Subject: Robotic lawn mower with charging station, for our web shop

Hello,

We sell garden equipment online and want our own robotic lawn mower with its charging station. Buyers have family gardens of up to 800 m², set everything up themselves and expect it to mow and recharge unattended all season. We plan 20,000 a year. It sells in the lower middle of the market, so cost weighs heavily, but one return eats the profit on several sales.

It must climb a 30 % slope and let the owner set the cutting height over at least 25 to 50 mm. One person should be able to carry the mower with one hand, so please stay under 10 kg. Mower and station travel in one carton by ordinary parcel service and will be dropped. Together, with the mower parked, they must fit within 720 x 500 x 280 mm.

It lives outdoors. The mower gets hosed down (IPX5) and the station stands in the rain (IPX4). Our returns are mostly about water inside, failed charging and broken outer parts after knocks.

Children and pets use these gardens. The mower has to notice an obstacle from any side, stop its blades when lifted, and have an obvious way to stop it by hand. It must be fit for approval to IEC 60335-2-107.

The station must accept what we already stock: boundary wire of 2.4 to 3.4 mm diameter, and a mains adapter giving 20.5 V at 3 A through a 5.5 x 2.1 mm plug.

Owners should change blades with an ordinary screwdriver. Our repair bench should be able to swap the battery without opening the sealed electronics.

Please send us a proposal.

Kind regards,
Product management, garden

**Design reasoning**

**What 800 m² and a 30 % slope ask for**

I start with area. A cut 180 mm wide at 0.3 m/s covers 0.18 x 0.3 x 3600 = 194 m² an hour. At full load the blade motor draws 3.9 A and each wheel motor 1 A, so I count on 6 A. A 5 Ah pack then runs 50 minutes, and the customer's 3 A adapter refills it in 100 at best. In 24 hours that makes up to 9.6 cycles and about 1,550 m² of swath, nearly twice the lawn before overlap.

Half the pack is tempting for cost. But an 800 m² square has a 113 m edge, and following the wire home can take 6 minutes. That is a quarter of a 25 minute run and only an eighth of a 50 minute one. I take ten 18650 cells, 5S2P, 18 V.

For the slope I budget 8.2 kg, or 80 N. On 30 % the weight pulls back with 80 x 0.287 = 23 N. I add 16 N for soft grass. On 200 mm wheels that is 39 x 0.1 / 2 = 2 N m per wheel.

**Three points on the ground**

A steered axle needs an extra actuator and room to turn at the wire. Two driven wheels turn the mower on the spot and steer it by speed difference. In front, two casters would need a rocking axle to keep all four wheels down. One caster gives three supports that always stand, so I use one, 258 mm ahead of the drive axle. The wheels are 304 mm apart.

The disc sits between axle and caster and the battery behind the axle, where it loads the driven wheels. Each wheel has a bought 15 W brushless gearmotor, 120:1, giving 3 N m rated at 29 rpm and 6 N m peak. The wheel overhangs its 6001 bearing by 33 mm. With the whole 80 N on one wheel, the 12 mm shaft sees 80 x 33 / 170 = 16 MPa. A 5 x 30 spring pin drives the wheel.

The caster is a bent 8 mm stainless rod that enters its roller from one side. With the whole mower on it, the top of the side leg, 42 mm from the load, sees 80 x 42 / 50 = 67 MPa. The axle's clip groove sees 80 x 24 / 34 = 56 MPa, which its sharp corners multiply, so its fatigue life is still to be worked out.

**Cutting without a heavy blade**

A rigid steel bar of 180 x 40 x 2 weighs 112 g and stores 14 J at 2800 rpm, all of which can meet a root or a toy. Three loose blades of 2.6 g on a smooth disc carry about 0.6 J each and fold back. They are hardened 420 steel, each on one shoulder screw. The 60 W motor gives 60 / 293 = 0.2 N m and drives the disc directly.

A U-shaped guard in PP-GF30 surrounds the disc and reaches 4 mm below the blades at their lowest. It is open at the front so that grass enters standing.

For cutting height, a motorised lift would cost another motor and bridge for something the owner sets a few times a year. I use a hand dial. It turns an acetal drum cam that raises the motor's cup 40 mm in 288 degrees, from 20 to 60 mm in nine positions. Lifting about 8 N through that range takes 0.06 N m before friction. The cup slides on two 6 mm rods. Its eyes are 46 mm long and the cam pushes about 27 mm off the rods, so it jams only from a friction of 46 / (2 x 27) = 0.85. Greased steel stays far below that.

**Keeping water out and knocks off**

Water and knocks drive the returns, so I separate the two jobs. A PP-GF30 tub and a PC-ABS lid form a dry box, with a silicone seal 3 mm high squeezed to 2.3 and fourteen screws. Rubber bellows close the moving cup, lip seals the shafts, and an O-ring the dial.

Over the box floats a separate shell: a tough PP skirt and an ASA top, on four sprung posts with rubber boots. It gives 5 mm. Then ribs in the nose and the inside of the tail meet the chassis, so a hard knock along the mower does not go through the posts.

Bump switches would need sealed plungers and would see only the sides where they stand. Two magnets in the shell pass over three-axis sensors inside the dry box, which read any direction through the plastic. The caster works the same way. Its stem drops 8 mm when the nose is lifted and takes a magnet away from its sensor.

The red stop button sits on top. Its spring, about 0.64 N/mm, is preloaded by 6 mm, so the sensors trip halfway down at 9.5 x 0.64 = 6 N. Button, lift sensor and blade overcurrent each cut the blade supply in hardware. The controller is a second channel.

**Charging that still works after a season**

Pins in sockets would need accurate parking. Instead, two long bronze springs beside a tongue on the station press on upright nickel-plated strips in the nose, with about 2 N each. The strips accept the springs at varying heights, and a funnel in the nose cover leads the tongue in. The plate carries the mower's wheels, so grass and soft soil don't change the height between the two. The station's board keeps the contacts dead until it has found the mower. The plate is PP, the tower ASA.

**Making and serving it**

At 20,000 a year the rigid plastic pieces are injection moulded and the contacts and blades stamped. The disc's hub, which must run true, is turned from aluminium.

The tub is the base. Guide rods, charge strips, caster and both drives go on first, then cam, bellows, cup and boards. The nose loom runs along the left wall, and the blade motor's lead has slack for the stroke. The finished lid closes the box. Dial, handle, battery, guard, disc, arms and wheels follow, and the shell comes last, on four screws that snap-in caps cover.

The battery has its own bay, walled off from the dry box and closed from below by a cover with six screws. Its lead has a plug in the bay.

**Check against the brief**

- 800 m²: to be tested. At full load and only 12 hours a day, the swath is at most about 780 m² before overlap.
- Unattended all season: to be tested. One pass over 800 m² takes about five full charges, so the life of the pack and of the contacts' nickel has to be worked out.
- Set-up by the owner: to be tried.
- 30 % slope: torque met, 2 of 3 N m. Grip on wet grass is to be tested.
- Cutting height 25 to 50 mm: met, 20 to 60 in 5 mm steps.
- Under 10 kg: met at 8.2 kg, with a carrying handle at the tail.
- 720 x 500 x 280 mm: met, about 647 x 434 x 244 parked.
- Parcel drops: to be tested. The packing must keep the mower from driving onto the station's tongue.
- IPX5 and IPX4: to be tested.
- Knocks: to be tested. Sideways only the four posts stop the shell; unless a sum shows that they bear it, the skirt needs ribs there too.
- Obstacles: to be tested.
- Lifting, stopping, IEC 60335-2-107: not met until the two changes named below are made, then to be tested.
- Wire and adapter: wire and plug fit. The mower doesn't limit the charging current itself, so the adapter must hold it to 3 A, which is to be tested; if it doesn't, the main board needs a current limiter.
- Blades: met, one cross-recess screw each.
- Battery: the electronics stay closed. The cover's front edge overlaps the guard's rim by about 4 mm and its two front screws lie close to it, so access is to be tried; if the cover catches, disc and guard must come off first.
- Cost: not costed.

Some weak spots stay open. The blades end about 88 mm inside the mower's side, which leaves an uncut strip along walls, so I have to ask the customer about it. Whether that distance and the open front keep feet away, the standard's foot probe must show. The guard clears the ground by only 16 mm; if it catches, it and the lowest cut must rise by 5 mm. There is no parking brake; gear drag and shorted windings hold the mower on a slope, so it may creep. Unless drag alone holds 23 x 0.1 / 2 = 1.2 N m a wheel, the gearmotors need a brake.

Two more are worse, and both must change before release. Lifted by its tail handle, the mower keeps its caster loaded, and only the controller then stops the disc; a tail lift must also cut the blade supply in hardware. A tilt switch isn't enough: it has to ignore a 30 % slope, so on level ground it lets the drive wheels rise 258 x 0.287 = 74 mm first. I still have to work out a sealed sensor that feels the hand in the handle or the wheels hanging free. A press on the stop button's corner takes an estimated 12 N and relies on grease on its short guide; the button must trip from any corner with the guide dry. The guide is 18.5 mm long and a corner lies about 33 mm off it, so it jams from a friction of 18.5 / (2 x 33) = 0.28, which dry plastic can exceed. The guide's peg already fills the button's height, so I have to work out a button that may tilt, with magnets and sensors placed so that every corner trips them. The model doesn't have either change yet.

design.py (build123d, millimetres) builds the pieces and their assembly, and ends with product, the parts list, where each made piece names the folder of its shop programs. Its other words: bodies: what moves as one, the first standing still; joins: how the copies of a body hold; joints: a tree, each at 0 in the pose drawn; after: joints that move first; holds_by: the pair that keeps a setting, or hand, or load; lifts_off: kept on by its weight, or free to be pulled out; loose: taken away before the rest moves; lifted: off the floor for this move; stops: copies that meet at the end of a range; followers: pushed along until they touch; springs: their two ends; cables: drawn only; order: each copy with the way it comes from, and how far; show: about six seconds of the product at work; bends: pressed aside as the other moves; yearly: how many are made in a year; spec: the ratings, loads, sizes and flows of such a product; turn: leaves its place by turning; drives: what moves each axis; tools: tool points with their payload. Part 1 of 4:

FILE: design.py
"""Robotic lawn mower for 800 m2, docked nose first on its charging station.
x runs forward from the drive axle, y to the mower's left, z up from the ground under the dock."""
import math
from functools import cache

from build123d import *


CUT, KEEP = Mode.SUBTRACT, Mode.INTERSECT
UP = Vector(0, 0, 1)

# ---- Mouldings and their screws
WALL, SKIN = 3.0, 2.5                   # load-bearing walls, covers
COVE, ROOT = 1.2, 0.6                   # inside radius between two walls, and at the root of a rib or boss
BOSS, PILOT, CLEAR = 8.2, 3.1, 4.3      # for thread-forming screws 3.9
S_BOSS, S_PILOT, S_CLEAR = 6.2, 2.3, 3.3  # for thread-forming screws 2.9
GATE_ROOM = 0.7                         # over a gate, whose vestige stands up to 0.5 proud
M3_CLEAR, STRIP_R = 3.2, 2              # holes for M3; inside radius of bent contacts, in thicknesses
SLEEVE_D, RING_LUG_T = 5, 0.6           # brass sleeves and ring lugs on the four charge screws, lugs on the rain studs too
CRUSH, GLUE_GAP = 0.2, 0.15             # interference of bearings and nuts on their crush ribs; play of bonded pieces

# ---- Shell. One rib a row, from the tail round the left side to the nose:
# lower crease, upper crease, foot of the white top, its edge at the bezel; crown of the skirt, height of the top's shoulder, crown of the top
RIBS = [
    ((-148, 0, 162), (-113, 0, 203), (-72, 0, 231), (-42, 0, 234), 1.8, 8, 1),
    ((-148, 50, 162), (-113, 46, 203), (-72, 42, 231), (-41, 30, 234), 1.8, 8, 1),
    ((-144, 92, 164), (-109, 82, 206), (-71, 75, 232), (-36, 54, 234), 1.8, 8, 1),
    ((-133, 117, 167), (-98, 109, 214), (-63, 101, 233), (-27, 69, 234), 1.6, 8, 1),
    ((-113, 135, 173), (-80, 127, 224), (-50, 115, 234), (-15, 77, 234), 1.4, 8, 1),
    ((-88, 153, 188), (-58, 138, 231), (-33, 122, 235), (-3, 80, 234), 1.0, 8, 0.5),
    ((-60, 170, 211), (-32, 145, 235), (-14, 125, 235), (10, 81, 233), 0.5, 8, 0.5),
    ((-25, 178, 232), (-4, 148, 237), (8, 126, 235), (26, 82, 232), 0, 8, 0.5),
    ((15, 179, 238), (28, 149, 236), (34, 128, 233), (46, 82, 231), 0, 9, 0.5),
    ((56, 179, 227), (64, 151, 231), (66, 131, 228), (72, 83, 230), 0, 10, 1),
    ((90, 178, 205), (96, 154, 217), (98, 138, 218), (100, 83, 229), 0, 12, 2),
    ((117, 177, 175), (120, 159, 194), (125, 147, 203), (124, 85, 228), 0, 14, 3),
    ((140, 175, 135), (143, 163, 157), (147, 155, 184), (146, 90, 227), 0, 17, 5),
    ((163, 174, 99), (165, 165, 118), (170, 160, 167), (168, 94, 225), 0, 20, 6),
    ((188, 173, 81), (189, 166, 95), (195, 161, 158), (192, 95, 222), 0, 22, 7),
    ((218, 173, 78), (217, 165, 89), (222, 161, 153), (218, 94, 218), 0, 24, 7),
    ((252, 170, 76), (251, 162, 88), (253, 158, 149), (244, 91, 213), 0, 25, 7),
    ((292, 159, 73), (289, 152, 85), (288, 148, 144), (272, 86, 205), 0, 26, 6),
    ((334, 135, 69), (330, 128, 81), (327, 126, 138), (295, 78, 198), 0, 26, 5),
    ((370, 101, 66), (364, 96, 78), (360, 94, 135), (307, 62, 197), 0, 25, 3),
    ((389, 68, 65), (382, 65, 77), (377, 64, 143), (313, 42, 199), 0, 20, 2),
    ((398, 36, 64), (391, 34, 76), (381, 36, 162), (316, 21, 200), 0, 9, 2),
    ((401, 0, 64), (393, 0, 76), (383, 0, 164), (317, 0, 201), 0, 8, 2)]
# The bezel on the same ribs: inset and rise of its outer edge, rim of the recess, edge of the opening
BEZEL = [
    (1, 1, (-29, 0, 235), (-22, 0, 212)), (1, 1, (-28, 27, 235), (-21, 22, 212)), (1, 1, (-24, 47, 235), (-18, 39, 212)),
    (1, 1, (-17, 59, 235), (-13, 48, 212)), (1, 1, (-9, 65, 235), (-6, 54, 212)), (1, 1, (0, 67, 235), (2, 56, 212)),
    (1, 1, (11, 68, 234), (12, 57, 212)), (1, 1, (26, 69, 233), (27, 57, 212)), (1, 1, (46, 69, 232), (46, 57, 212)),
    (1, 1, (72, 70, 231), (72, 57, 212)), (1, 1, (100, 70, 230), (100, 57, 212)), (1, 1, (124, 71, 229), (124, 57, 212)),
    (1, 1, (146, 72, 229), (146, 56, 212)), (1, 1.5, (168, 73, 228), (166, 55, 212)), (1.2, 2, (190, 73, 227), (184, 53, 212)),
    (1.5, 3, (211, 71, 225), (200, 51, 212)), (2, 6, (230, 66, 224), (213, 47, 212)), (4, 11, (244, 57, 222), (222, 41, 212)),
    (6, 15, (253, 46, 221), (228, 33, 212)), (7, 16, (257, 35, 221), (231, 25, 212)), (8, 15, (259, 23, 221), (232, 16, 212)),
    (8, 15, (260, 12, 221), (233, 8, 212)), (8, 14, (260, 0, 221), (233, 0, 212))]
STEPS = 3                                # points from one rib to the next
DIP = [(154, 1.5), (163, 8), (182, 24), (193, 30), (227, 29), (266, 29), (284, 18), (303, 2.5), (310, 1.5)]  # x, and how far the top reaches down round its three openings
OPENINGS = [[(180, 158), (216, 151), (215, 137), (195, 138)], [(224, 150), (247, 148), (242, 134), (222, 136)], [(255, 147), (286, 143), (267, 131), (249, 133)]]
HEM_Z, LEDGE_DROP, LEDGE_W = 52, 11, [12.5] * 6 + [14] + [16] * 16   # the ledge for the bezel, rib by rib
ARCH = [(-170, 97), (-141, 98), (-132, 106), (-126, 126), (-119, 147), (-109, 162), (-90, 176), (-68, 194), (-44, 214), (-21, 225), (5, 230), (30, 227), (60, 213), (86, 188), (103, 154)]
ARCH_FRONT, ARCH_HEM_X = [(103, 154), (113, 113), (112, 78), (103.5, 51)], 104
NOSE_SLOT_W, NOSE_SLOT_H, NOSE_SLOT_Z = 80, 30, 101
TOP_SCREWS = [(3, 0.45), (9, 0.45), (14, 0.6), (19.33, 0.6)]   # rib, and share of the way up to the bezel
BEZEL_SCREWS = [(3, 8.2), (12, 9), (20, 12)]                   # rib, and inset from the edge
FLAP_W, FLAP_X, FLAP_SCREW_Y = 94, (-139, -68), 30
TOP_TABS, TAB, TAB_WINDOW = [(12, 0.6), (16, 0.5), (18.67, 0.5), (20.33, 0.5)], (12, 2.2), (14, 7)   # rib and share, as for the screws
SHELL_FLOAT, MAGNET_AT, MAGNET_Z = 5, (289, 32), 167
BUFFERS, BUFFER_Z = (18.33, 21.67), 138                        # ribs at which the skirt meets the chassis

# ---- Shell posts
POSTS, POST_Z = [(271, 110), (-101, 104)], 115                 # front, rear; their seat
BOOT_H, BOOT_R, BOOT_LIP_D, BOOT_LIP_T, BOOT_WALL, BOOT_FOLDS = 32, (13.4, 15.4), 18.5, 1.5, 1.2, 5
POST_COLLAR_D = 19.6                                           # stretches the boot's lips by 6%
POST_TOP_Z, STAY_D, STAY_L, STAY_GRIP, STAY_WASHER = 173, 6, 60, 7, (20, 1.2)   # the stay lets the shell rise 1.5
POST_SPRING = dict(wire=1.4, outer=22.6, active_coils=4, free_length=32, fitted_length=BOOT_H - 2 * BOOT_LIP_T)
POST_BOX, ARM_BOX_Z, HANDLE_BOX_Z = (44, 35), 76, 98
CAP_CATCH_Z, LEG_RIB_R, LEG_SOCKET = 1.2, 10.5, 6
HANDLE_X = -140.9                                              # the tail meets it at the end of the shell's float

# ---- Chassis. Corners are (x, y, radius); side profiles (x, z, radius)
TUB = [(-106, 74, 14), (-78, 74, 16), (-50, 101, 20), (200, 101, 30), (236, 78, 30), (300, 78, 30), (352, 30, 14)]
FLOOR_Z, DECK_Z, BOW_Z, NOSE_Z, RIM_Z = 76, 100, 112, 124, 146
FLOOR = [(-130, FLOOR_Z, 0), (10, FLOOR_Z, 14), (54, DECK_Z, 12), (200, DECK_Z, 14), (218, BOW_Z, 12), (298, BOW_Z, 12), (312, NOSE_Z, 12), (380, NOSE_Z, 0)]
FLANGE_W, EAR_OUT, SEAL_AT, SEAL_W, SEAL_H, GROOVE_H = 4.2, 7.6, 0.6, 2.2, 3.0, 2.3
LID_EARS = [(-106, 24), (-64, 87.5), (46, 101), (135, 101), (218, 89.5), (313, 66), (336, 45)]   # on the wall
ARM_EARS, HANDLE_EARS = [(253, 78), (289, 78)], [(-106, 52), (-89, 74)]
LID_Z, LID_NOSE_Z, CONSOLE_Z = 184, 163, 207
LID_TOP = [(-130, LID_Z, 0), (252, LID_Z, 12), (272, LID_NOSE_Z, 12), (380, LID_NOSE_Z, 0)]
CONSOLE = [(-30, 62, 20), (240, 62, 30)]
BAY_X, BAY, BAY_R, BAY_TOP_Z = -60, (42, 98), 4, 147
PACK = (38, 94, 71)                                            # 5S2P of 18650 cells
PAD, PAD_R, PAD_T, PAD_Y, PAD_SEAT_Z = (34, 16), 3, 4, 38, 143   # squeezed by a quarter
LOOP_ROOM = (BAY[0], 60)                                       # between the pads the bay is higher, for a loop of the pack's lead
PACK_Z = PAD_SEAT_Z - 0.75 * PAD_T - PACK[2]
COMB_SCREWS, FINS, FIN_PITCH, FIN_TIP_Z = [(-93, 40), (-48, 80), (-28, 22)], 10, 20, 48
GASKET_W, GASKET_T, GASKET_GAP, GASKET_Z = 4, 3, 0.6, FLOOR_Z - 2   # squeezed by a third
GUARD_R, GUARD_FRONT_X, GUARD_SCREWS, GUARD_LEDGE = 118, 218, [(191, 34), (72, 62)], (7, 60)   # the ledge: width, height
GUARD_ROOF = [(-60, 75.5, 0), (11, 75.5, 14), (52, 94, 14), (184, 94, 14), (240, 104, 0)]
HATCH_AT, HATCH = (235, 54), (24, 24)
NOSE_COVER, NOSE_LIP_X, NOSE_COVER_Z, NOSE_SCREW, NOSE_SEAT_Z = [(316, 36, 4), (357, 28, 0.6)], 352, 91, (337, 24.5), 94.5
MAIN_BOARD, MAIN_BOARD_AT, MAIN_SCREWS = (104, 120), (-10, 0, 160), [(-56, 42), (36, 54)]
FRONT_BOARD, FRONT_BOARD_AT, FRONT_SCREWS = (44, 100), (295, 0, 146), [(290, 44)]
PANEL_BOARD, PANEL_BOARD_AT, PANEL_SCREWS = (102, 72), (75, 0, 198.5), [(48, 31), (121, 28)]
BOARD_T, BOARD_R, PANEL_HOLE, BATTERY_LEAD_X, GROMMET_D = 1.6, 2, 2.5, -68, 16
LOOM_X, LOOM_Y, LOOM_Z, BREATHER_AT = (110, 170), 87, 130, (-60, -40)
MAIN_PLUGS = {"battery": (-62, -24), "left": (0, 60), "right": (0, -60), "blade": (36, -14), "nose": (42, 30), "panel": (4, 13)}   # their mouths
FRONT_PLUGS, PANEL_PLUGS = {"loom": (273, 24), "leaves": (317, 0)}, {"lead": (40, 0), "rain": (34, -18)}

# ---- Drive
AXLE_Z, WHEEL_Y, WHEEL_R, WHEEL_W, TREAD_R, RIM_R = 108, 152, 100, 48, 89, 84
CLEATS, SPOKES, WHEEL_TURN = 24, 5, 58
WEB_Z, HUB_Z = 15, (-20, 8)                                    # along the axle, from the middle of the tread
SECTOR = [(21.5, -8.5), (80, -53), (80, 53), (21.5, 8.5)]
SECTOR_R, WINDOW = 75, [(39, -10), (61, 15), (58, 25), (29, 5), (30, -3)]
CATCH_Z, HOOK_W, HOOK_DRAFT = 6, 6.2, 4
GEARBOX_D, GEARMOTOR_L, GEARBOX_PCD, SHAFT_D, SHAFT_END = 45, 87, 38, 12, 13
FLUTE_D = 6.2                                                  # in the bearing boss, so that the heads of the gearmotor's sealing screws seat flat
DRIVE_PIN_D, DRIVE_PIN_L, DRIVE_PIN_TURN = 5, 30, 90 / SPOKES  # between two ribs; bears on the wheel with 4.3 MPa at 3 N m
DRIVE_PIN_Z = HUB_Z[1] - WALL - DRIVE_PIN_D / 2
MOUNT_Y, MOUNT_T, MOUNT_BLOCK, MOUNT_SCREWS = 111, 3.5, (82, 62), [(26, 22), (-26, 22), (33, -7), (-33, -7)]
DRIVE_BEARING, DRIVE_BEARING_AT, DRIVE_SEAL_W = (12, 28, 8), 4, 5              # 6001
SHAFT_PLAY = 0.03                                              # 12 f7: the shaft slides through its bearing, so that no press force enters the gears
DRIVE_RATIO = 120

# ---- Cutting unit, drawn at 40 mm of 20 to 60
DISC_X, BLADE_Z, STROKE = 92, 48, 40
GUARD_Z = BLADE_Z - STROKE / 2 - 4                             # the guard reaches 4 below the blades at their lowest
TOP_STOP = STROKE / 2 + 1                                      # the lid stops the floating carrier before the disc meets the guard
DISC_R, PIVOT_R, HUB_PCD, HUB_PILOT_D, HUB_D, HUB_NECK_D = 76, 63, 25, 14, 34, 18
HUB_NOSE_Z, HUB_FACE_Z, HUB_FLANGE_Z, HUB_TOP_Z, HUB_BORE_Z, SET_SCREW_Z = 5, 13, 19, 27, 11, 23   # above the blades
HUB_BORE, HUB_DRILL, HUB_CHAMFER = 8.02, 7.8, 0.5
BLADE_L, BLADE_W, BLADE_T, BLADE_TIP, BLADE_HOLE, BLADE_BEVEL, BLADE_LAND = 35, 18, 0.6, 26.5, 6.2, 20, 0.05   # tips sweep 180
SPINDLE_D, MOTOR_D, MOTOR_L, MOTOR_PCD, MOTOR_Z = 8, 52, 56, 36, 84
CUP_D, CUP_TOP_Z, COLLAR_D, COLLAR_Z = 61, 157, 69, 111
FOLD_DEPTH, CUFF_T, TIE_BITE = 10, 2.6, 0.3
ROD_AT, ROD_D, ROD_L, EYE_D, EYE_Z = (117, 50), 6, 100, 6.2, (130, 176)        # eyes this long jam only from a friction of 0.85
DIAL_X, DIAL_D, DIAL_Z, DIAL_H, DIAL_RIBS, DIAL_CAP_D = 164, 68, 208, 22, 36, 45
NOTCHES, NOTCH_STEP, DETENT_R, BALL_D = 9, 36, 24, 5                           # 5 mm a notch
NOTCH_DEPTH, NOTCH_ANGLE = 1, 120                                              # the ball's centre stays in its well with the dial lifted
DIAL_TURN = (NOTCHES - 1) * NOTCH_STEP / 2
CAM_Z, CAM_R, RAMP_Z, RAMP_OVER = 109, (19.3, 21.7), 146, 14
CAM_PLAY = 0.8                                                                 # between tub and lid: 0.6 for the scatter of three mouldings, 0.2 for warmth
LUG_R, LUG_W, STOP_PIN_D = 29, 8, 6
RAMP_RISE = STROKE / (2 * DIAL_TURN)                                           # a degree
RING_LEAD = 1.5                                                                # lead-in of 20 degrees for the O-ring on the journal
JOURNAL_D, JOURNAL_Z, SPIGOT_Z, SPIGOT, PIVOT_D = 16.3, 197, (207.8, 220), (11.5, 8), 15.2
BALL_Z = DIAL_Z + NOTCH_DEPTH - BALL_D / 2 / math.sin(math.radians(NOTCH_ANGLE / 2))
DETENT_SPRING = dict(wire=0.7, outer=4.8, active_coils=7, free_length=15, fitted_length=12)
DETENT_SEAT_Z = BALL_Z - math.sqrt((BALL_D / 2) ** 2 - (DETENT_SPRING["outer"] / 2 - DETENT_SPRING["wire"]) ** 2) - DETENT_SPRING["fitted_length"]

# ---- Controls
STOP_X, STOP, STOP_Z, STOP_TOP_Z, STOP_TRAVEL, STOP_MAGNET, FRAME_SCREW_Y = 19, (54, 70), 214, 243, 7, (30, 13), 47
STOP_MAGNET_Z = STOP_Z + 0.2                                   # 5 mT at its sensors at rest; they trip at 10 mT, halfway down
STOP_FLANGE = 2.5                                              # reaches under the frame
STOP_PEG_D, STOP_PEG_Z = 7.6, CONSOLE_Z + 26                   # guides the button; fitted with PTFE-filled silicone grease
STOP_FLUTES, STOP_FLUTE_D, STOP_FLUTE_R = 3, 1.4, 4.4          # along the peg: they store its grease and vent the button's tube
DRAIN, DRAIN_Y = (14, 2), 20                                   # slots in the foot of the button's frame
STOP_SPRING = dict(wire=1.0, outer=15, active_coils=5, free_length=39, fitted_length=33)
KEYPAD_X, KEYPAD, KEYPAD_Z, FILM_T, FILM_R = 87, (54, 78), 209.9, 0.15, 6
KEY_X, KEYS_Y, KEY_D, DISPLAY_X, DISPLAY = 72, (-24, -8, 8, 24), 13, 96, (21, 53)
RAIN_STUD = (-21, 6)

# ---- Caster
STEM_X, TRAIL, ROD_WIRE, ROD_CHAMFER, ROLLER_D, ROLLER_W, ROLLER_HUB_W = 280, 22, 8, 0.5, 82, 56, 44
STEM_TOP_Z, CRANK_Z, CRANK_Y, CRANK_R, AXLE_END_Y = 141, 93, 39, (10, 18, 10), -27
CASTER_PLATE = [(251, 71, 2), (299.5, 71, 2), (299.5, 104, 1), (302.5, 104, 1), (319, 72, 8), (339, 59, 4), (325, 43, 4), (313, 43, 3)]
CASTER_SCREW, STEM_PANEL, STEM_POCKET, STEM_POCKET_Y = (261, 62), (40, 38), (22, 12), 28
THRUST_Z, STEM_BORE, STEM_GUIDE, STEM_DROP = BOW_Z - SKIN, 8.2, 20, 8          # the caster drops when the mower is lifted
STEM_WELL_D, STEM_WELL_Z, LIFT_MAGNET = 14.8, STEM_TOP_Z + 1, (5, 3)           # 47 mT at the lift sensor, 4 mT dropped
GROOVE_D, GROOVE_W, E_CLIP, M8_WASHER = 7, 0.95, (14, 0.9), (8.4, 16, 1.6)     # DIN 6799 7, ISO 7089
STEM_GROOVES = (THRUST_Z - M8_WASHER[2] - E_CLIP[1], THRUST_Z + STEM_GUIDE + STEM_DROP - GROOVE_W + E_CLIP[1])   # their lower flanks
AXLE_GROOVE = ROLLER_HUB_W / 2 + 0.2 + M8_WASHER[2]

# ---- Dock
PLATE, PLATE_Z, STUD_Z, RAMP_X = [(-137, 217, 14), (498, 217, 14)], 7, 8, -92
PEGS_X, PEG_Y, PEG_SEAT = (-62, 202, 470), 192, (38, 34)
STUD_PITCH, STUDS_FROM, STUDS = (13, 15), (-82, 92), (11, 9)
SEAT, SEAT_Z, TOWER_Z = [(335, 167, 32), (497, 167, 32)], 36, 34.5
TOWER_X, TOWER_W, SHOULDER_Z, HUMP_W, BROW_X = (413, 490), 304, 151, 122, 385
HUMP = [(BROW_X, 212, 0), (444, 198.5, 40), (472, 173, 28), (477, 130, 0)]
CAP_AT, CAP_D, CAP_H, CAP_RIBS = (441, 122), 52, 21, 32
TOWER_SCREWS, FOOT_SCREWS, FOOT_X = [(118, 60), (88, 126)], [(404, 143), (400, 76)], 392       # (y, z); (x, y)
WIRE_WAY, WIRE_SLOT_X, WIRE_NIBS_X = 4.4, -96, (-60, 40, 120, 210, 290)        # channel under the plate, for boundary wire of 2.4 to 3.4
TONGUE_X, TONGUE_Z, TONGUE_T = 321, (98.5, 111.5), 3.6                         # its tip, which stops the mower with the contacts on the leaves; lower edge of its web, top of its roof
TONGUE_ROOF = [(TONGUE_X, 3, 2), (346, 15, 10), (TOWER_X[0] + 1, 18, 0)]
CONTACT_Y, CONTACT_Z, CONTACT_W, CONTACT_T, CONTACT_FOOT = 21, 103.5, 8, 0.8, 9   # its screw, its strip
CONTACT_TIP, CONTACT_FREE = (329, 5), 4.5                                      # degrees; docked, each is pressed in 5.6 mm with 2 N
LEAF_X, LEAF_Y, LEAF_Z, LEAF_W, LEAF_T = 341, 10, 120, 12, 0.5                 # its screw, its strip
LEAF_FACE_Y, LEAF_END_Z, LEAF_GLAND = 17, 95, (8.9, 1.15)                      # O-ring 5 x 1.5
DOCK_BOARD, DOCK_BOARD_AT, DOCK_SCREWS = (100, 90), (462, 0, 120), [(42, 83), (42, 138)]       # (y, z)
TERMINAL_AT, TERMINAL, SOCKET_AT, SOCKET_D = (0, 62), (24, 18), (45, 52), 12   # (y, z)
VENT_AT, VENT = (431, 49), (12, 13)                                            # (x, z) in each end wall
DOCK_PLUGS = {"supply": (24, 83), "loop": (0, 83), "contacts": (0, 100)}       # (y, z)
LAMP_FILM, LAMP_FILM_X, LAMPS_X, LAMPS_Y = (40, 86), 416, 424, (-16, 0, 16)
LED_Z, LIGHT_PIPE_D = 160, 3
ROLLER_Z = PLATE_Z + ROLLER_D / 2


# ================================================================ Sketches and features that many pieces share

def tan(degrees):
    return math.tan(math.radians(degrees))


def polar(r, degrees):
    return r * math.cos(math.radians(degrees)), r * math.sin(math.radians(degrees))


def both(points):
    """The points and their mirror images across the centre line."""
    return [(x, side * y) for x, y in points for side in (1, -1)]


def outline(corners, grow=0.0):
    """A face with corners (u, v) or (u, v, radius), its edges moved outward by grow."""
    points = [Vector(c[0], c[1]) for c in corners]
    way = math.copysign(1, sum(a.cross(b).Z for a, b in zip(points, points[1:] + points[:1])))
    turns = []
    for k, corner in enumerate(corners):
        a, b = (points[k] - points[k - 1]).normalized(), (points[(k + 1) % len(points)] - points[k]).normalized()
        at = points[k] + (a + b).cross(UP) * (way * grow / (1 + a.dot(b)))
        r = max(corner[2] + grow * way * math.copysign(1, a.cross(b).Z), 0.5) if len(corner) > 2 and corner[2] else 0
        half = math.acos(a.dot(b)) / 2
        turns.append((at - a * r * math.tan(half), at + (b - a).normalized() * r * (1 / math.cos(half) - 1), at + b * r * math.tan(half)))
    edges = [Edge.make_three_point_arc(*t) for t in turns if (t[0] - t[2]).length > 1e-6]
    face = Face(Wire(edges + [Edge.make_line(p[2], q[0]) for p, q in zip(turns, turns[1:] + turns[:1])]))
    return face if face.normal_at().Z > 0 else -face


def plan(half, grow=0.0):
    """A symmetric outline from the corners of its left half."""
    return outline(half + [(x, -y, r) for x, y, r in reversed(half)], grow)


def oblong(size, r, at=(0, 0), grow=0.0):
    return outline([(at[0] + i * size[0] / 2, at[1] + j * size[1] / 2, r) for i, j in ((1, 1), (-1, 1), (-1, -1), (1, -1))], grow)


def drafted(face, z0, z1, draft=1.0):
    """The face at height z0, drawn to z1 and narrowing on the way."""
    solid = Solid.extrude_taper(face, (0, 0, abs(z1 - z0)), draft) if draft else Solid.extrude(face, (0, 0, abs(z1 - z0)))
    return (solid if solid.center().Z * (z1 - z0) > 0 else solid.mirror(Plane.XY)).translate((0, 0, z0))


def pocket(face, z0, z1, draft=1.0, r=COVE):
    """A drafted hollow whose floor, at z1, is coved."""
    room = drafted(face, z0, z1, draft)
    return room.fillet(r, room.edges().group_by(Axis.Z)[-1 if z1 > z0 else 0])


def cone(at, d, z0, z1, draft=0.7):
    """A boss or hole that has the diameter d at its tip z1 and widens toward its root z0."""
    place = Plane((*at[:2], z0), z_dir=(0, 0, math.copysign(1, z1 - z0)))
    return Solid.make_cone(d / 2 + abs(z1 - z0) * tan(draft), d / 2, abs(z1 - z0), place) if draft else Solid.make_cylinder(d / 2, abs(z1 - z0), place)


def cones(points, d, z0, z1, draft=0.7):
    return [cone(p, d, z0, z1, draft) for p in points]


def pilot(at, d, mouth, end):
    """The cored hole of a thread-forming screw, d across where the thread grips."""
    return cone(at, d - 2 * (abs(end - mouth) - 2 * d) * tan(0.6), mouth, end, 0.6)


def pilots(points, d, mouth, end):
    return [pilot(p, d, mouth, end) for p in points]


def bearing_seat(at, d, z0, z1):
    """The room of a ball bearing: eight flat crush ribs take up the moulding's scatter."""
    ribs = outline(circle_of((d - CRUSH) / 2 / math.cos(math.pi / 8), 8))
    return Pos(*at) * drafted(Face(Wire.make_circle(d / 2)) & ribs, z0, z1, 0)


def bosses(points, d, z0, z1, draft=0.7):
    add(cones(points, d, z0, z1, draft))


def holes(points, d, z0, z1, draft=0.0):
    add(cones(points, d, z0, z1, draft), mode=CUT)


def cove(builder, where, r=COVE):
    """Rounds the inside corners whose middle passes the test."""
    sides = {}
    for face in builder.faces():
        for edge in (e for e in face.edges() if where(e @ 0.5)):
            sides.setdefault(edge, []).append((face.normal_at(edge @ 0.5), edge % 0.5))
    fillet([e for e, s in sides.items() if s[0][0].cross(s[-1][0]).dot(s[0][1]) < -0.4], r)


def level(*heights):
    """A test for points at these heights."""
    return lambda p: any(abs(p.Z - z) < 0.01 for z in heights)


def rib(a, b, t, z0, z1, draft=0.7):
    """A rib from a to b, t thick at its root z0."""
    return Pos(*a) * Rot(Z=math.degrees(math.atan2(b[1] - a[1], b[0] - a[0]))) * drafted(oblong((math.dist(a, b), t), 0, (math.dist(a, b) / 2, 0)), z0, z1, draft)


def across(face, y0, y1):
    """A side profile, drawn in (x, z), from y0 to y1."""
    return Solid.extrude(Plane.XZ.offset(-y0) * face, (0, y1 - y0, 0))


def turned(corners):
    """A section (r, z) turned about z."""
    return Solid.revolve(Plane.XZ * outline(corners), 360, Axis.Z)


def around(shape, count, start=0.0, step=None):
    return [Rot(Z=start + k * (step or 360 / count)) * shape for k in range(count)]


def circle_of(r, count, start=0.0):
    return [polar(r, start + k * 360 / count) for k in range(count)]


def on_wall(point, out):
    """A point of the tub's wall, moved outward."""
    corners = [Vector(TUB[0][0], 0)] + [Vector(x, y) for x, y, _ in TUB]
    p = Vector(*point)
    a, b = min(zip(corners, corners[1:]), key=lambda s: (p - s[0]).length + (p - s[1]).length - (s[1] - s[0]).length)
    moved = p + UP.cross(b - a).normalized() * out
    return moved.X, moved.Y


def ears(points):
    return both([on_wall(p, EAR_OUT) for p in points])


# ================================================================ Shell

def line(points):
    """A spline from the tail to the nose that crosses the centre plane square."""
    ends = [Vector(0, (points[1] - points[0]).length, 0), Vector(0, -(points[-1] - points[-2]).length, 0)]
    return Edge.make_spline(points, ends, parameters=list(range(len(points))), scale=False)


def ring(points):
    """A character line of the shell, with STEPS points from one rib to the next."""
    curve = line([Vector(*p) for p in points]).geom_adaptor()
    return [Vector(curve.Value(k / STEPS)) for k in range((len(points) - 1) * STEPS + 1)]


def along_ring(values):
    return [a + (b - a) * (3 - 2 * k / STEPS) * (k / STEPS) ** 2 for a, b in zip(values, values[1:]) for k in range(STEPS)] + values[-1:]


def ways(points):
    return [Vector(0, 1, 0), *((b - a).normalized() for a, b in zip(points, points[2:])), Vector(0, -1, 0)]


def normals(low, high, at):
    """Outward normals along the ring at, of the band that runs from low to high."""
    return [(b - a).cross(t).normalized() for a, b, t in zip(low, high, ways(at))]


def moved(points, directions, by):
    by = by if isinstance(by, list) else [by] * len(points)
    return [p + d * s for p, d, s in zip(points, directions, by)]


def between(low, high, share):
    return [a + (b - a) * share for a, b in zip(low, high)]


def inset(points, by, rise=0.0):
    """A ring moved inward in plan, and up."""
    return moved(moved(points, [t.cross(UP).normalized() for t in ways(points)], by), [UP] * len(points), rise)


def mitred(low, at, high, by):
    """The crease at, moved into the wall."""
    return [p - (m + n) * (by / (1 + m.dot(n))) for p, m, n in zip(at, normals(low, at, at), normals(at, high, at))]


def coved(before, at, after):
    """The band that rounds the inside corner at."""
    arcs = []
    for a, p, b in zip(before, at, after):
        u, v = (a - p).normalized(), (b - p).normalized()
        half = math.acos(u.dot(v)) / 2
        arcs.append((p + u * COVE / math.tan(half), p + (u + v).normalized() * COVE * (1 / math.sin(half) - 1), p + v * COVE / math.tan(half)))
    return [list(points) for points in zip(*arcs)]


def closed(*bands):
    """The solid inside bands of rings that follow each other round a wall's section."""
    faces = [f for band in bands for f in Shell.make_loft([Wire([line(r)]) for r in band], ruled=len(band) == 2).faces()]
    return Solid(Shell(faces + [f.mirror(Plane.XZ) for f in faces]))


@cache
def shell_lines():
    """Lower crease, upper crease, seam between skirt and top, foot of the top, edge at the bezel."""
    lower, upper, foot, edge = (ring([row[k] for row in RIBS]) for k in range(4))

    def dip(x):
        return next((a[1] + (b[1] - a[1]) * (x - a[0]) / (b[0] - a[0]) for a, b in zip(DIP, DIP[1:]) if a[0] <= x < b[0]), DIP[0][1])
    return lower, upper, [p + (u - p).normalized() * dip(p.X) for p, u in zip(foot, upper)], foot, edge


@cache
def top_ring(share, depth=0.0):
    """A ring on the white top, from its foot (0) over the shoulder to the bezel (1), depth under its face."""
    if depth:
        return moved(top_ring(share), normals(top_ring(share - 0.02), top_ring(share + 0.02), top_ring(share)), -depth)
    _, upper, _, foot, edge = shell_lines()
    points, s = [], share
    for u, a, d, shoulder, crown in zip(upper, foot, edge, *(along_ring([row[k] for row in RIBS]) for k in (5, 6))):
        b = a + ((a - u).normalized() * 4 + (d - a).normalized()).normalized() * shoulder
        c = b + (d - b) * 0.4 + UP * crown
        points.append(a * (1 - s) ** 3 + b * 3 * s * (1 - s) ** 2 + c * 3 * s * s * (1 - s) + d * s ** 3)
    return points


def top_band(depth, end):
    return [top_ring(end * k / 6, depth) for k in range(7)]


def seam_ring(depth, up=0.0):
    """The seam, moved into the wall and up along it."""
    _, upper, seam, foot, _ = shell_lines()
    climb = [(b - a).normalized() for a, b in zip(upper, foot)]
    return moved(moved(seam, normals(upper, foot, foot), -depth), climb, up)


@cache
def skirt_bands(depth=0.0):
    """The skirt's face, or its inside: hem, band between the creases, band up to the seam."""
    lower, upper, _, foot, _ = shell_lines()
    crown = along_ring([row[4] for row in RIBS])
    hem = inset(lower, [(HEM_Z - p.Z) * tan(1.2) for p in lower], [HEM_Z - p.Z for p in lower])
    last = seam_ring(depth, -2.5 * bool(depth))
    first = moved(between(lower, upper, 0.5), normals(lower, upper, between(lower, upper, 0.5)), crown)
    second = moved(between(upper, seam_ring(0), 0.5), normals(upper, foot, between(upper, foot, 0.5)), crown)
    if not depth:
        return [hem, between(hem, lower, 0.5), lower], [lower, first, upper], [upper, second, last]
    low, high = mitred(hem, lower, first, depth), mitred(first, upper, second, depth)
    hem = inset(hem, depth)
    return ([hem, between(hem, low, 0.5), low], [low, moved(between(low, high, 0.5), normals(lower, upper, between(lower, upper, 0.5)), crown), high],
            [high, moved(between(high, last, 0.5), normals(upper, foot, between(upper, foot, 0.5)), crown), last])


def surface_at(rings, x, y):
    """The tangent plane of a band of rings above (x, y)."""
    j, k = min(((j, k) for j in range(1, len(rings) - 1) for k in range(1, len(rings[0]) - 1)), key=lambda i: math.hypot(rings[i[0]][i[1]].X - x, rings[i[0]][i[1]].Y - y))
    n, p = normals(rings[j - 1], rings[j + 1], rings[j])[k], rings[j][k]
    return Plane((x, y, p.Z - (n.X * (x - p.X) + n.Y * (y - p.Y)) / n.Z), z_dir=n)


def under(solid, plane, depth):
    """What lies more than depth under a tangent plane, and its mirror image."""
    kept = solid.split(plane.offset(-depth), Keep.BOTTOM)
    return [kept, kept.mirror(Plane.XZ)]


def rear_slope():
    """The skirt's face from the lower crease to the seam, in fine steps."""
    _, first, second = skirt_bands()
    return [[a * (1 - s) * (1 - 2 * s) + b * 4 * s * (1 - s) + c * s * (2 * s - 1) for a, b, c in zip(*band)] for band in (first, second) for s in [k / 10 for k in range(10)]]


@cache
def shell_screws():
    """Where top and flap are screwed to the skirt: tangent plane, depth of the skirt's face under it, height of the seat."""
    spots = [(Plane(top_ring(s)[k], z_dir=top_ring(s)[k] - top_ring(s, 1.0)[k]), SKIN + 0.3) for k, s in ((round(r * STEPS), s) for r, s in TOP_SCREWS)]
    spots += [(surface_at(rear_slope(), x, FLAP_SCREW_Y), 0.0) for x in (FLAP_X[0] + 14, FLAP_X[1] - 26)]
    return [(p, depth, round(p.origin.Z - (depth + SKIN) / p.z_dir.Z - 6.5 * math.tan(math.acos(p.z_dir.Z)) - 5)) for p, depth in spots]


def cover_bosses(screws, inside):
    """Bosses under a cover whose inside lies so deep under the tangent plane."""
    add([s for p, _, seat in screws for s in under(cone(tuple(p.origin), S_BOSS, p.origin.Z + 15, seat), p, inside - SKIN / 2)])
    add([s for p, _, seat in screws for s in under(pilot(tuple(p.origin), S_PILOT, seat - 1, p.origin.Z + 15), p, inside - 0.4)], mode=CUT)


def arch_front():
    """The hollow in front of each wheel that side cores form."""
    edge = Edge.make_spline([Vector(*p) for p in ARCH_FRONT])
    corners = [ARCH_FRONT[-1], (90, ARCH_FRONT[-1][1]), (90, ARCH_FRONT[0][1]), ARCH_FRONT[0]]
    face = Face(Wire([edge, *(Edge.make_line(a, b) for a, b in zip(corners, corners[1:]))]))
    return [across(face, side * 168, side * 300) for side in (1, -1)]


def nose_slot():
    return Solid.extrude(Plane.YZ.offset(378) * oblong((NOSE_SLOT_W, NOSE_SLOT_H), 12, (0, NOSE_SLOT_Z)), (150, 0, 0))


def side_openings():
    return [across(outline([(*p, 1) for p in o]), side * 138, side * 300) for o in OPENINGS for side in (1, -1)]


def buffer(rib_number):
    """A rib inside the skirt's nose that meets the flange of the chassis at the end of the float, so that no blow goes through the posts"""
    k = round(rib_number * STEPS)
    wall = [(a[k] + b[k]) / 2 for a, b in zip(skirt_bands()[2], skirt_bands(WALL)[2])]
    skin = [top_ring(s / 10, 1.5 * SKIN + 0.3)[k] for s in range(1, 9)]
    a, b = (Vector(p.X, p.Y) for p in (skin[-1], wall[-1]))
    place = Plane(a, x_dir=b - a, z_dir=UP).location
    side = [((p - a).dot((b - a).normalized()), p.Z) for p in wall[1:] + skin]
    blade = across(outline([*side, (-10, side[-1][1] - 10), (-10, side[0][1])]), -3, 3) & rib((-15, 0), (120, 0), 2.8, skin[-1].Z + 1, BUFFER_Z, 0.6)
    low = BUFFER_Z - 1
    return (place * blade) - drafted(plan(TUB, FLANGE_W + SHELL_FLOAT + (RIM_Z + WALL - low) * tan(0.7)), low, 220, 0.7)


def tab_places():
    """Where the top's tabs pass the skirt's second skin: the top's tangent plane, and a place whose x runs along the shell."""
    spots = [(top_ring(s), top_ring(s, 1.0), round(r * STEPS)) for r, s in TOP_TABS]
    return [(Plane(face[k], z_dir=face[k] - deep[k]), Pos(face[k].X, face[k].Y) * Rot(Z=math.degrees(math.atan2(face[k + 1].Y - face[k - 1].Y, face[k + 1].X - face[k - 1].X))))
            for face, deep, k in spots]


def make_skirt(cored=True):
    """The grey body of the shell: fenders, bumper and tail. It runs on under the white top as a second skin."""
    outside, inside = skirt_bands(), skirt_bands(WALL)
    deep = 2 * SKIN + 0.3
    face, back = top_band(SKIN + 0.3, 0.8), top_band(deep, 0.82)
    step, under_step = seam_ring(SKIN + 0.3, 0.8), seam_ring(deep, -0.6)
    edge = Edge.make_spline([Vector(*p) for p in ARCH])
    corners = [ARCH[-1], (ARCH_HEM_X + 1.5, 0), (ARCH[0][0], 0), ARCH[0]]
    arch = across(Face(Wire([edge, *(Edge.make_line(a, b) for a, b in zip(corners, corners[1:]))])), -200, 200)
    with BuildPart() as skirt:
        add(closed(*outside, [outside[-1][-1], step], [step, face[0]], face, [face[-1], back[-1]], back, [back[0], under_step],
                   [under_step, inside[-1][-1]], *inside, [inside[0][0], outside[0][0]]))
        add(arch - Solid.make_box(300, 280, 300, Plane((-60, -140, -10))), mode=CUT)
        # Wells for the bosses of top and flap
        screws = [((p.origin.X, p.origin.Y), p, depth, seat) for p, depth, seat in shell_screws()]
        add([s for at, p, depth, seat in screws for s in under(cone(at, 12.6, p.origin.Z + 15, seat - SKIN, 1), p, depth + SKIN / 2)])
        add([cone(q, 8, p.origin.Z + 8, seat, 1).fuse(cone(q, S_CLEAR, seat + 1, seat - 4, 0)) for at, p, _, seat in screws for q in both([at])], mode=CUT)
        # Ribbed legs that stand on the four posts
        legs = [(POSTS[0], surface_at([top_ring(k / 20, SKIN + 0.3) for k in range(6, 18)], *POSTS[0])), (POSTS[1], surface_at(rear_slope(), *POSTS[1]))]
        add([s for at, p in legs for s in under(cone(at, BOSS, p.origin.Z + 15, POST_TOP_Z), p, SKIN / 2)])
        add([s for (at, p), ribs in zip(legs, (3, 4)) for k in range(ribs)
             for s in under(Pos(*at) * rib(polar(3, 90 * k), polar(LEG_RIB_R, 90 * k), 2.4, p.origin.Z + 12, POST_TOP_Z + LEG_SOCKET + 0.5, 0.7), p, 2)])
        add([s for at, p in legs for s in under(pilot(at, PILOT, POST_TOP_Z - 1, p.origin.Z + 15), p, SKIN)], mode=CUT)
        add([s for r in map(buffer, BUFFERS) for s in (r, r.mirror(Plane.XZ))])
        windows = [at * drafted(oblong(TAB_WINDOW, 1, grow=0.6), p.origin.Z + 8, p.origin.Z - 18, 2) for p, at in tab_places()]
        add(windows + [w.mirror(Plane.XZ) for w in windows], mode=CUT)
        if cored:
            add([nose_slot(), *arch_front()], mode=CUT)
    return skirt.part


@cache
def bezel_screws():
    """Points on the top's ledge, with the height of their seat."""
    points = [inset(shell_lines()[4], by, 1 - LEDGE_DROP)[r * STEPS] for r, by in BEZEL_SCREWS]
    return [(p.X, p.Y, round(p.Z, 1)) for p in points]


def make_top_cover(cored=True):
    """The white top, with three openings a side and a ledge for the bezel."""
    edge = shell_lines()[4]
    face = top_band(0.0, 1.0)
    outer, inner = seam_ring(0, 0.4), seam_ring(SKIN, 1.1)
    corner = mitred(top_ring(0.95), edge, inset(edge, 0.4, -LEDGE_DROP), SKIN)
    lip, heel = inset(edge, along_ring(LEDGE_W), -LEDGE_DROP), inset(edge, 0.6 - SKIN, -LEDGE_DROP - SKIN)
    on_ledge, under_face = coved(edge, inset(edge, 0.4, -LEDGE_DROP), lip), coved(heel, corner, top_ring(0.82, SKIN))
    back = top_band(SKIN, 0.82) + under_face[-1:]
    ledge = [on_ledge[-1], lip, inset(lip, 0.3, -SKIN), heel, under_face[0]]
    with BuildPart() as top:
        add(closed([outer, face[0]], face, [edge, on_ledge[0]], on_ledge, *zip(ledge, ledge[1:]), under_face, back, [back[0], inner], [inner, outer]))
        cover_bosses(shell_screws()[:len(TOP_SCREWS)], SKIN)
        add([s for p, at in tab_places() for s in under(at * drafted(oblong(TAB, 0), p.origin.Z + 4, p.origin.Z - 13, 1), p, SKIN / 2)])
        add([c for x, y, seat in bezel_screws() for c in cones(both([(x, y)]), 7, seat - 4.4, seat, 0)])
        add([c for x, y, seat in bezel_screws() for c in cones(both([(x, y)]), S_CLEAR, seat - 5, seat + 1, 0)], mode=CUT)
        if cored:
            add(side_openings(), mode=CUT)
    return top.part


def ridge(a, b, up, w=1.6):
    """A low rib of the bezel's texture."""
    return Solid.extrude(Plane(a, x_dir=up.cross(b - a), z_dir=b - a) * outline([(-w, -1.1), (w, -1.1), (0.2, 0.5), (-0.2, 0.5)]), b - a)


def make_bezel():
    """The dark frame round the controls. Its two legs carry the bump magnets."""
    edge = shell_lines()[4]
    foot, crest = inset(edge, 0.7, -4), inset(edge, along_ring([row[0] for row in BEZEL]), along_ring([row[1] for row in BEZEL]))
    rim, opening = ring([row[2] for row in BEZEL]), ring([row[3] for row in BEZEL])
    back = [moved(opening, normals(rim, opening, opening), -SKIN), mitred(crest, rim, opening, SKIN), mitred(foot, crest, rim, 2.2), inset(edge, 2.7, -4)]
    under_rim, under_crest = coved(*back[:3]), coved(*back[1:])
    section = [under_crest[-1], back[-1], foot, crest, rim, opening, back[0], under_rim[0]]
    middle = between(crest, rim, 0.5)
    up = normals(crest, rim, middle)
    ridges = [ridge(crest[k] * 0.88 + rim[k] * 0.12, crest[k - 1] * (1 - far) + rim[k - 1] * far, up[k])
              for k, far in ((k, 0.88 if k < 19 * STEPS else 0.36) for k in range(14 * STEPS, len(crest) - 1))]
    badge = Plane(middle[-1] + (rim[-1] - crest[-1]) * 0.13, x_dir=crest[-1] - rim[-1], z_dir=up[-1])
    screws = [((x, y), seat, Plane(crest[r * STEPS], z_dir=up[r * STEPS])) for (x, y, seat), (r, _) in zip(bezel_screws(), BEZEL_SCREWS)]
    over_magnet = surface_at([between(crest, rim, k / 6) for k in range(7)], *MAGNET_AT)
    with BuildPart() as bezel:
        add(closed(*zip(section, section[1:]), under_rim, [under_rim[-1], under_crest[0]], under_crest))
        # Screw bosses and the two magnet legs
        add([s for at, seat, p in screws for s in under(cone(at, S_BOSS - 0.4, seat + 40, seat), p, SKIN / 2)] + under(cone(MAGNET_AT, 14, MAGNET_Z + 70, MAGNET_Z), over_magnet, SKIN / 2))
        add([s for at, seat, p in screws for s in under(pilot(at, S_PILOT, seat - 1, seat + 40), p, 1.8)] + under(cone(MAGNET_AT, 8, MAGNET_Z, MAGNET_Z + 70), over_magnet, 2), mode=CUT)
        holes(both([MAGNET_AT]), 10 + GLUE_GAP, MAGNET_Z, MAGNET_Z + 3)   # magnet 10 x 3
        add(ridges + [r.mirror(Plane.XZ) for r in ridges] + [badge * drafted(oblong((19, 70), 3), -1.6, 0.6, 20)])
    return bezel.part


def make_rear_flap():
    """The raised panel on the tail."""
    slope = [r[0] for r in rear_slope()[::4]] + [top_ring(0.0)[0], top_ring(0.4)[0]]
    lifts = [Vector(a.Z - b.Z, 0, b.X - a.X).normalized() for a, b in zip(slope[:1] + slope, slope[1:] + slope[-1:])]
    back, face = ([Vector(p.X, p.Z) for p in moved(slope, lifts, lift)] for lift in (0.9, 0.9 + SKIN))
    side = Face(Wire([Edge.make_spline(back), Edge.make_spline(face), Edge.make_line(back[0], face[0]), Edge.make_line(back[-1], face[-1])]))
    with BuildPart() as flap:
        add(across(side, -FLAP_W, FLAP_W))
        add(drafted(plan([(FLAP_X[0], FLAP_W / 2 + 1, 10), (FLAP_X[1], FLAP_W / 2 + 1, 10)]), 160, 245, 0.7), mode=KEEP)
        cover_bosses(shell_screws()[len(TOP_SCREWS):], -0.9)
    return flap.part


# ================================================================ Shell posts

def boot_line(grow):
    """The folds of a post's boot as (r, z), from lip to lip."""
    pitch = (BOOT_H - 6) / BOOT_FOLDS
    return [(BOOT_R[k % 2] + grow, 3 + k * pitch / 2) for k in range(2 * BOOT_FOLDS + 1)]


def boot_room():
    r, wall = BOOT_LIP_D / 2, BOOT_R[0] - BOOT_WALL
    return [(r, BOOT_LIP_T), (wall, BOOT_LIP_T), *boot_line(-BOOT_WALL), (wall, BOOT_H - BOOT_LIP_T), (r, BOOT_H - BOOT_LIP_T)]


def make_post_boot():
    """The spring presses its two lips on their seats."""
    with BuildPart() as boot:
        add(turned([(BOOT_LIP_D / 2, 0), (BOOT_R[0], 0), *boot_line(0), (BOOT_R[0], BOOT_H), (BOOT_LIP_D / 2, BOOT_H), *boot_room()[::-1]]))
    return boot.part

def spring_collar(way):
    """Centres boot and spring, as (r, z) from its outer root to its inner one"""
    r, bore = POST_COLLAR_D / 2, STAY_D / 2 + SHELL_FLOAT + 0.3
    return [(r, 0), (r - 0.05, 4.5 * way), (r - 0.5, 5 * way), (bore + 0.1, 5 * way), (bore, 0)]


def make_post_head():
    """Is pressed on a leg of the skirt, and carries boot, spring and stay, so that the shell goes on as one"""
    neck, leg = POST_TOP_Z - POST_Z - BOOT_H, BOSS / 2 - 0.04
    with BuildPart() as head:
        add(turned([*spring_collar(-1), (STAY_D / 2 + 0.7, 0), (CLEAR / 2, 1.5), (CLEAR / 2, neck), (leg, neck), (leg + (LEG_SOCKET - 1) * tan(0.7), neck + LEG_SOCKET - 1),
                    (leg + 0.8, neck + LEG_SOCKET), (5.8, neck + LEG_SOCKET), (6.15, SKIN), (BOOT_R[0], SKIN), (BOOT_R[0], 0)]))
        add([cone((0, 0), STAY_D + 0.15, 0, neck - SKIN - STAY_GRIP, 0.6), bearing_seat((0, 0), STAY_D + 0.1, 0, neck - SKIN)], mode=CUT)
    return head.part


def coil(spring):
    with BuildPart() as part:
        add(turned([(spring["outer"] / 2 - dr, z) for dr, z in ((0, 0), (0, spring["fitted_length"]), (spring["wire"], spring["fitted_length"]), (spring["wire"], 0))]))
    return part.part


def make_post_spring():
    return coil(POST_SPRING)


def post_box(at, z):
    """The housing under a post's seat, open below for its cap."""
    add(drafted(oblong(POST_BOX, 8, at, (POST_Z - z) * tan(0.6)), POST_Z - 1, z, 0.6))
    add(pocket(oblong(POST_BOX, 8, at, -2.2), z, POST_Z - WALL, 0.6), mode=CUT)
    add(drafted(oblong(POST_BOX, 8, at, -1.6), z, z + 2, 0), mode=CUT)
    holes([at], 2 * spring_collar(1)[-1][0], POST_Z - 4, POST_Z)
    add(Pos(*at, POST_Z) * turned(spring_collar(1)))


def cap_windows(points, z):
    """In the two end walls of each post's housing, for the barbs of its cap: those behind, and those in front."""
    return [[drafted(oblong((60, 9), 0, (x + side * (POST_BOX[0] / 2 + 27), y)), z + CAP_CATCH_Z, z + CAP_CATCH_Z + 2, 0) for x, y in points] for side in (-1, 1)]


def make_post_cap():
    end, catch = POST_BOX[0] / 2 - 1.7, CAP_CATCH_Z + 0.1
    with BuildPart() as cap:
        add(drafted(oblong(POST_BOX, 8, grow=-1.7), 0, 2, 0))
        add(around(across(outline([(end - 1, catch), (end + 0.55, catch), (end + 0.55, catch + 0.1), (end, 2), (end - 1, 2)]), -4, 4), 2))
        add(drafted(oblong((POST_BOX[0], 2 * GATE_ROOM), 0, (0, POST_BOX[1] / 2 - 1.7)), 0, 2, 0), mode=CUT)   # one side is set back, to keep the gate's vestige off the housing
        for side in (1, -1):   # slots for the screwdriver that levers it out
            with BuildSketch():
                with Locations((side * 11, 0)):
                    with Locations((0, 4), (0, -4)):
                        SlotOverall(13, 2.4)
                    with Locations((side * 1.5, 0)):
                        Rectangle(2.4, 8)
            extrude(amount=2, mode=CUT)
    return cap.part


def make_front_arm(cored=True):
    """Carries a front post; drawn on the left."""
    x, y = POSTS[0]
    inner = TUB[4][1] + 1.5
    with BuildPart() as arm:
        add(drafted(outline([(x - 27, inner, 3), (x + 27, inner, 3), (x + 23.5, y + 19, 9), (x - 23.5, y + 19, 9)]), POST_Z, POST_Z - WALL, 0))
        post_box(POSTS[0], ARM_BOX_Z)
        cove(arm, level(POST_Z - WALL), 1)
        for side in (1, -1):
            gusset = across(outline([(inner + 1, POST_Z - 1), (y - 16.5, POST_Z - 1), (y - 16.5, ARM_BOX_Z + 8), (inner + 1, POST_Z - 5)]), -5, 5)
            add(Pos(x + side * 10) * Rot(Z=90) * (gusset & rib((inner, 0), (y, 0), 2.2, POST_Z - 1, ARM_BOX_Z, 0.6)))
        holes([on_wall(p, EAR_OUT) for p in ARM_EARS], CLEAR, POST_Z - 4, POST_Z + 1)
        if cored:
            add(sum(cap_windows(POSTS[:1], ARM_BOX_Z), []), mode=CUT)
    return arm.part


def make_handle(cored=True):
    """The carrying handle, in one piece with the seats of the two rear posts."""
    x, y = POSTS[1]
    bar = [(HANDLE_X, 54, 24), (-116, 88, 2), (-106, 81, 2), (-127, 50, 14)]

    def channel(grow):
        return outline([(px, -py, r) for px, py, r in reversed(bar)] + bar, grow)
    with BuildPart() as handle:
        add(drafted(channel(0), POST_Z, HANDLE_BOX_Z - 2, 2))
        fillet(handle.edges().group_by(Axis.Z)[0], 1.2)
        for side in (1, -1):
            seat = [(-130, 46, 0), (-108, 46, 3), (-108, 68, 6), (-100, 76, 6), (x + 23.5, 76, 3), (x + 23.5, y + 18.2, 9), (x - 22.5, y + 18.2, 9)]
            add(drafted(outline([(px, side * py, r) for px, py, r in seat]), POST_Z, POST_Z - WALL, 0))
        cove(handle, level(POST_Z - WALL), 1)
        for at in both([(x, y)]):
            post_box(at, HANDLE_BOX_Z)
        add(pocket(channel(-SKIN), POST_Z, HANDLE_BOX_Z + 1, 2), mode=CUT)
        holes(ears(HANDLE_EARS), CLEAR, POST_Z - 4, POST_Z + 1)
        if cored:
            add(sum(cap_windows(both(POSTS[1:]), HANDLE_BOX_Z), []), mode=CUT)
    return handle.part


# ================================================================ Chassis

def tub_body(depth):
    with BuildPart() as body:
        add(drafted(plan(TUB, -depth), RIM_Z, FLOOR_Z - 2, 1))
        add(across(outline(FLOOR + [(380, 200), (-130, 200)], -depth), -150, 150), mode=KEEP)
        fillet(sharp_edges(body.part, lambda z: z < RIM_Z - 10), 6 - depth)
    return body.part


def sharp_edges(solid, where):
    """Edges at which the faces meet at an angle, and whose height passes the test."""
    faces = {}
    for face in solid.faces():
        for edge in face.edges():
            faces.setdefault(edge, []).append(face)
    return [e for e, f in faces.items() if len(f) == 2 and where((e @ 0.5).Z) and f[0].normal_at(e @ 0.5).dot(f[1].normal_at(e @ 0.5)) < 0.9]


def motor_side(side):
    """Local z runs out along the axle, local y is up."""
    return Plane((0, 0, AXLE_Z), x_dir=(-side, 0, 0), z_dir=(0, side, 0)).location


def mount_seat():
    """The collar and bosses that a motor mount is screwed to"""
    root = TUB[2][1] - 2
    return [cone((0, 0), 53.4, root, MOUNT_Y), *(cone(p, BOSS, root, MOUNT_Y) for p in MOUNT_SCREWS)]


def mount_bores():
    return [cone((0, 0), GEARBOX_D + 0.4, MOUNT_Y, 90) + cone((0, 0), GEARBOX_D, MOUNT_Y, MOUNT_Y - 1.6, 30), *(pilot(p, PILOT, MOUNT_Y, MOUNT_Y - 11) for p in MOUNT_SCREWS)]


def floor_at(x):
    return next(a[1] + (b[1] - a[1]) * (x - a[0]) / (b[0] - a[0]) for a, b in zip(FLOOR, FLOOR[1:]) if a[0] <= x < b[0])


def make_tub(cored=True):
    """The sealed lower chassis."""
    stem, cup, cam, board_z = [(STEM_X, 0)], [(DISC_X, 0)], [(DIAL_X, 0)], MAIN_BOARD_AT[2]
    leaves, bay = both([(LEAF_X, LEAF_Y)]), ((BAY, PAD_SEAT_Z), (LOOP_ROOM, BAY_TOP_Z))
    pedestals = [(p, z) for points, z in ((MAIN_SCREWS[1:], board_z), (FRONT_SCREWS, FRONT_BOARD_AT[2])) for p in both(points)]
    lugs = [(LID_EARS, RIM_Z - 13), (ARM_EARS + HANDLE_EARS, POST_Z)]
    blind = [(p, floor_at(p[0])) for p in both(COMB_SCREWS + GUARD_SCREWS + [NOSE_SCREW, CASTER_SCREW])]
    stop = polar(LUG_R, DIAL_TURN + math.degrees(math.asin(((LUG_W + STOP_PIN_D) / 2 + 0.1) / LUG_R)))
    sloped_floor = across(outline(FLOOR + [(380, 200), (-130, 200)], -1), -150, 150)
    with BuildPart() as tub:
        add(tub_body(0))
        add(drafted(plan(TUB, FLANGE_W), RIM_Z, RIM_Z - 4.5, 1))
        cove(tub, level(RIM_Z - 4.5))
        add(tub_body(WALL), mode=CUT)
        add([
            # Ears for the lid, and long ones for the arms and the handle
            *(c for points, z in lugs for c in cones(ears(points), BOSS, RIM_Z, z)),
            *(rib(a, b, 2.2, RIM_Z - 1, z + 1, 0.6) for points, z in lugs for a, b in zip(both([on_wall(p, -1.5) for p in points]), ears(points))),
            # Battery bay, open below
            *(drafted(oblong(size, BAY_R, (BAY_X, 0), WALL), FLOOR_Z + 1, z + WALL, 1) for size, z in bay),
            # Collar for the bellows, seats of the guide rods, pivot and stops of the height cam
            *cones(cup, COLLAR_D, DECK_Z + 1, COLLAR_Z), *cones(both([ROD_AT]), 11.5, DECK_Z + 1, EYE_Z[0] - STROKE / 2),
            *cones(cam, 18, DECK_Z + 1, CAM_Z), *cones(both([(DIAL_X + stop[0], stop[1])]), STOP_PIN_D, DECK_Z + 1, CAM_Z + WALL),
            # Blind tower for the caster's stem; the lift sensor reads through its roof
            *cones(stem, STEM_WELL_D + 2 * SKIN, BOW_Z + 1, STEM_WELL_Z + 2),
            # Pedestals and bosses for the boards, blind bosses for screws from below, floor ribs
            *(cone(p, 12.6, FLOOR_Z, z - 8) & sloped_floor for p, z in pedestals),
            *(cone(p, BOSS, z + 1, z + 13.5) for p, z in blind),
            *(rib((x, s * 58), (x, s * 98.8), 2, DECK_Z + 1, DECK_Z + 12) for x in (92, 150, 180) for s in (1, -1)),
            # Forks for the nose loom; posts of the charge leaves
            *(rib((x, LOOM_Y - 7), (x, 98.8), 2.4, DECK_Z + 1, LOOM_Z + 6) for x in LOOM_X),
            *cones(leaves, LEAF_W, NOSE_Z + 1, LEAF_Z)])
        add([*cones(cam, PIVOT_D - 0.25, CAM_Z, CAM_Z + 14),
             *(rib(stem[0], (STEM_X + dx, dy), 2, BOW_Z + 1, THRUST_Z + STEM_GUIDE) for dx, dy in ((0, 30), (0, -30), (-26, 0))),
             *cones(both(MAIN_SCREWS), S_BOSS, board_z - 8, board_z), *cones(both(MAIN_SCREWS[:1]), S_BOSS + 0.3, PAD_SEAT_Z + WALL, board_z - 8),
             *cones(both(FRONT_SCREWS), S_BOSS, FRONT_BOARD_AT[2] - 8, FRONT_BOARD_AT[2])])
        add([
            drafted(plan(TUB, SEAL_AT + 1.7) - plan(TUB, SEAL_AT - 1.7), RIM_Z, RIM_Z - GROOVE_H, 0),
            *(c for points, z in lugs for c in pilots(ears(points), PILOT, *((z, RIM_Z) if z == POST_Z else (RIM_Z, z)))),
            *(drafted(oblong(size, BAY_R, (BAY_X, 0)), FLOOR_Z, z, 1) for size, z in bay), cone((BATTERY_LEAD_X, 0), GROMMET_D, BAY_TOP_Z + WALL, BAY_TOP_Z - 1),
            *cones(cup, CUP_D + 2.5, DECK_Z - 3, COLLAR_Z), *cones(both([ROD_AT]), ROD_D + 0.1, DECK_Z + WALL, DECK_Z + 20, 0), *cones(cam, 10.8, CAM_Z + 14, DECK_Z + WALL - 0.5),
            *cones(stem, STEM_WELL_D, BOW_Z, STEM_WELL_Z), *cones(stem, STEM_WELL_D, BOW_Z, BOW_Z + 1.6, 30),
            *(cone(p, 7.6, FLOOR_Z, z - 11) for p, z in pedestals), *pilots(both(MAIN_SCREWS), S_PILOT, board_z, board_z - 8.8),
            *pilots(both(FRONT_SCREWS), S_PILOT, FRONT_BOARD_AT[2], FRONT_BOARD_AT[2] - 8.8), *(pilot(p, PILOT, z - 1, z + 11.5) for p, z in blind),
            *cones(leaves, SLEEVE_D + 0.05, NOSE_Z + 4, LEAF_Z), *cones(leaves, LEAF_GLAND[0], LEAF_Z, LEAF_Z + LEAF_GLAND[1], 0),
            *(drafted(oblong((4, 4.4), 0, (x, LOOM_Y)), LOOM_Z + 7, LOOM_Z - 2.3, 0.7) for x in LOOM_X),
            *(drafted(oblong(HATCH, 4, p), BOW_Z - 1, BOW_Z + 3.5, 0) for p in both([HATCH_AT]))], mode=CUT)
        for z in (FLOOR_Z + WALL, DECK_Z + WALL, BOW_Z + WALL, NOSE_Z + WALL, BAY_TOP_Z):
            cove(tub, level(z), ROOT)
        if cored:
            add([motor_side(side) * s for side in (1, -1) for s in mount_seat()])
            cove(tub, lambda p: abs(p.X) < MOUNT_BLOCK[0] / 2 and abs(abs(p.Y) - TUB[2][1]) < 1.5 and p.Z < RIM_Z - 8, ROOT)
            add([motor_side(side) * s for side in (1, -1) for s in mount_bores()], mode=CUT)
    return tub.part


def make_main_seal():
    with BuildPart() as seal:
        add(drafted(plan(TUB, SEAL_AT + SEAL_W / 2) - plan(TUB, SEAL_AT - SEAL_W / 2), RIM_Z - GROOVE_H, RIM_Z - GROOVE_H + SEAL_H, 0))
    return seal.part


def lid_body(depth):
    with BuildPart() as body:
        add(drafted(plan(TUB, -depth), RIM_Z, LID_Z + 2, 3))
        add(across(outline(LID_TOP + [(380, 100), (-130, 100)], -depth), -150, 150), mode=KEEP)
        fillet(sharp_edges(body.part, lambda z: z > RIM_Z + 5), 6 - depth)
    with BuildPart() as console:
        add(drafted(plan(CONSOLE, -depth), LID_Z - 4, CONSOLE_Z - depth, 4))
        fillet(console.edges().group_by(Axis.Z)[-1], 4 - depth)
    return body.part + console.part
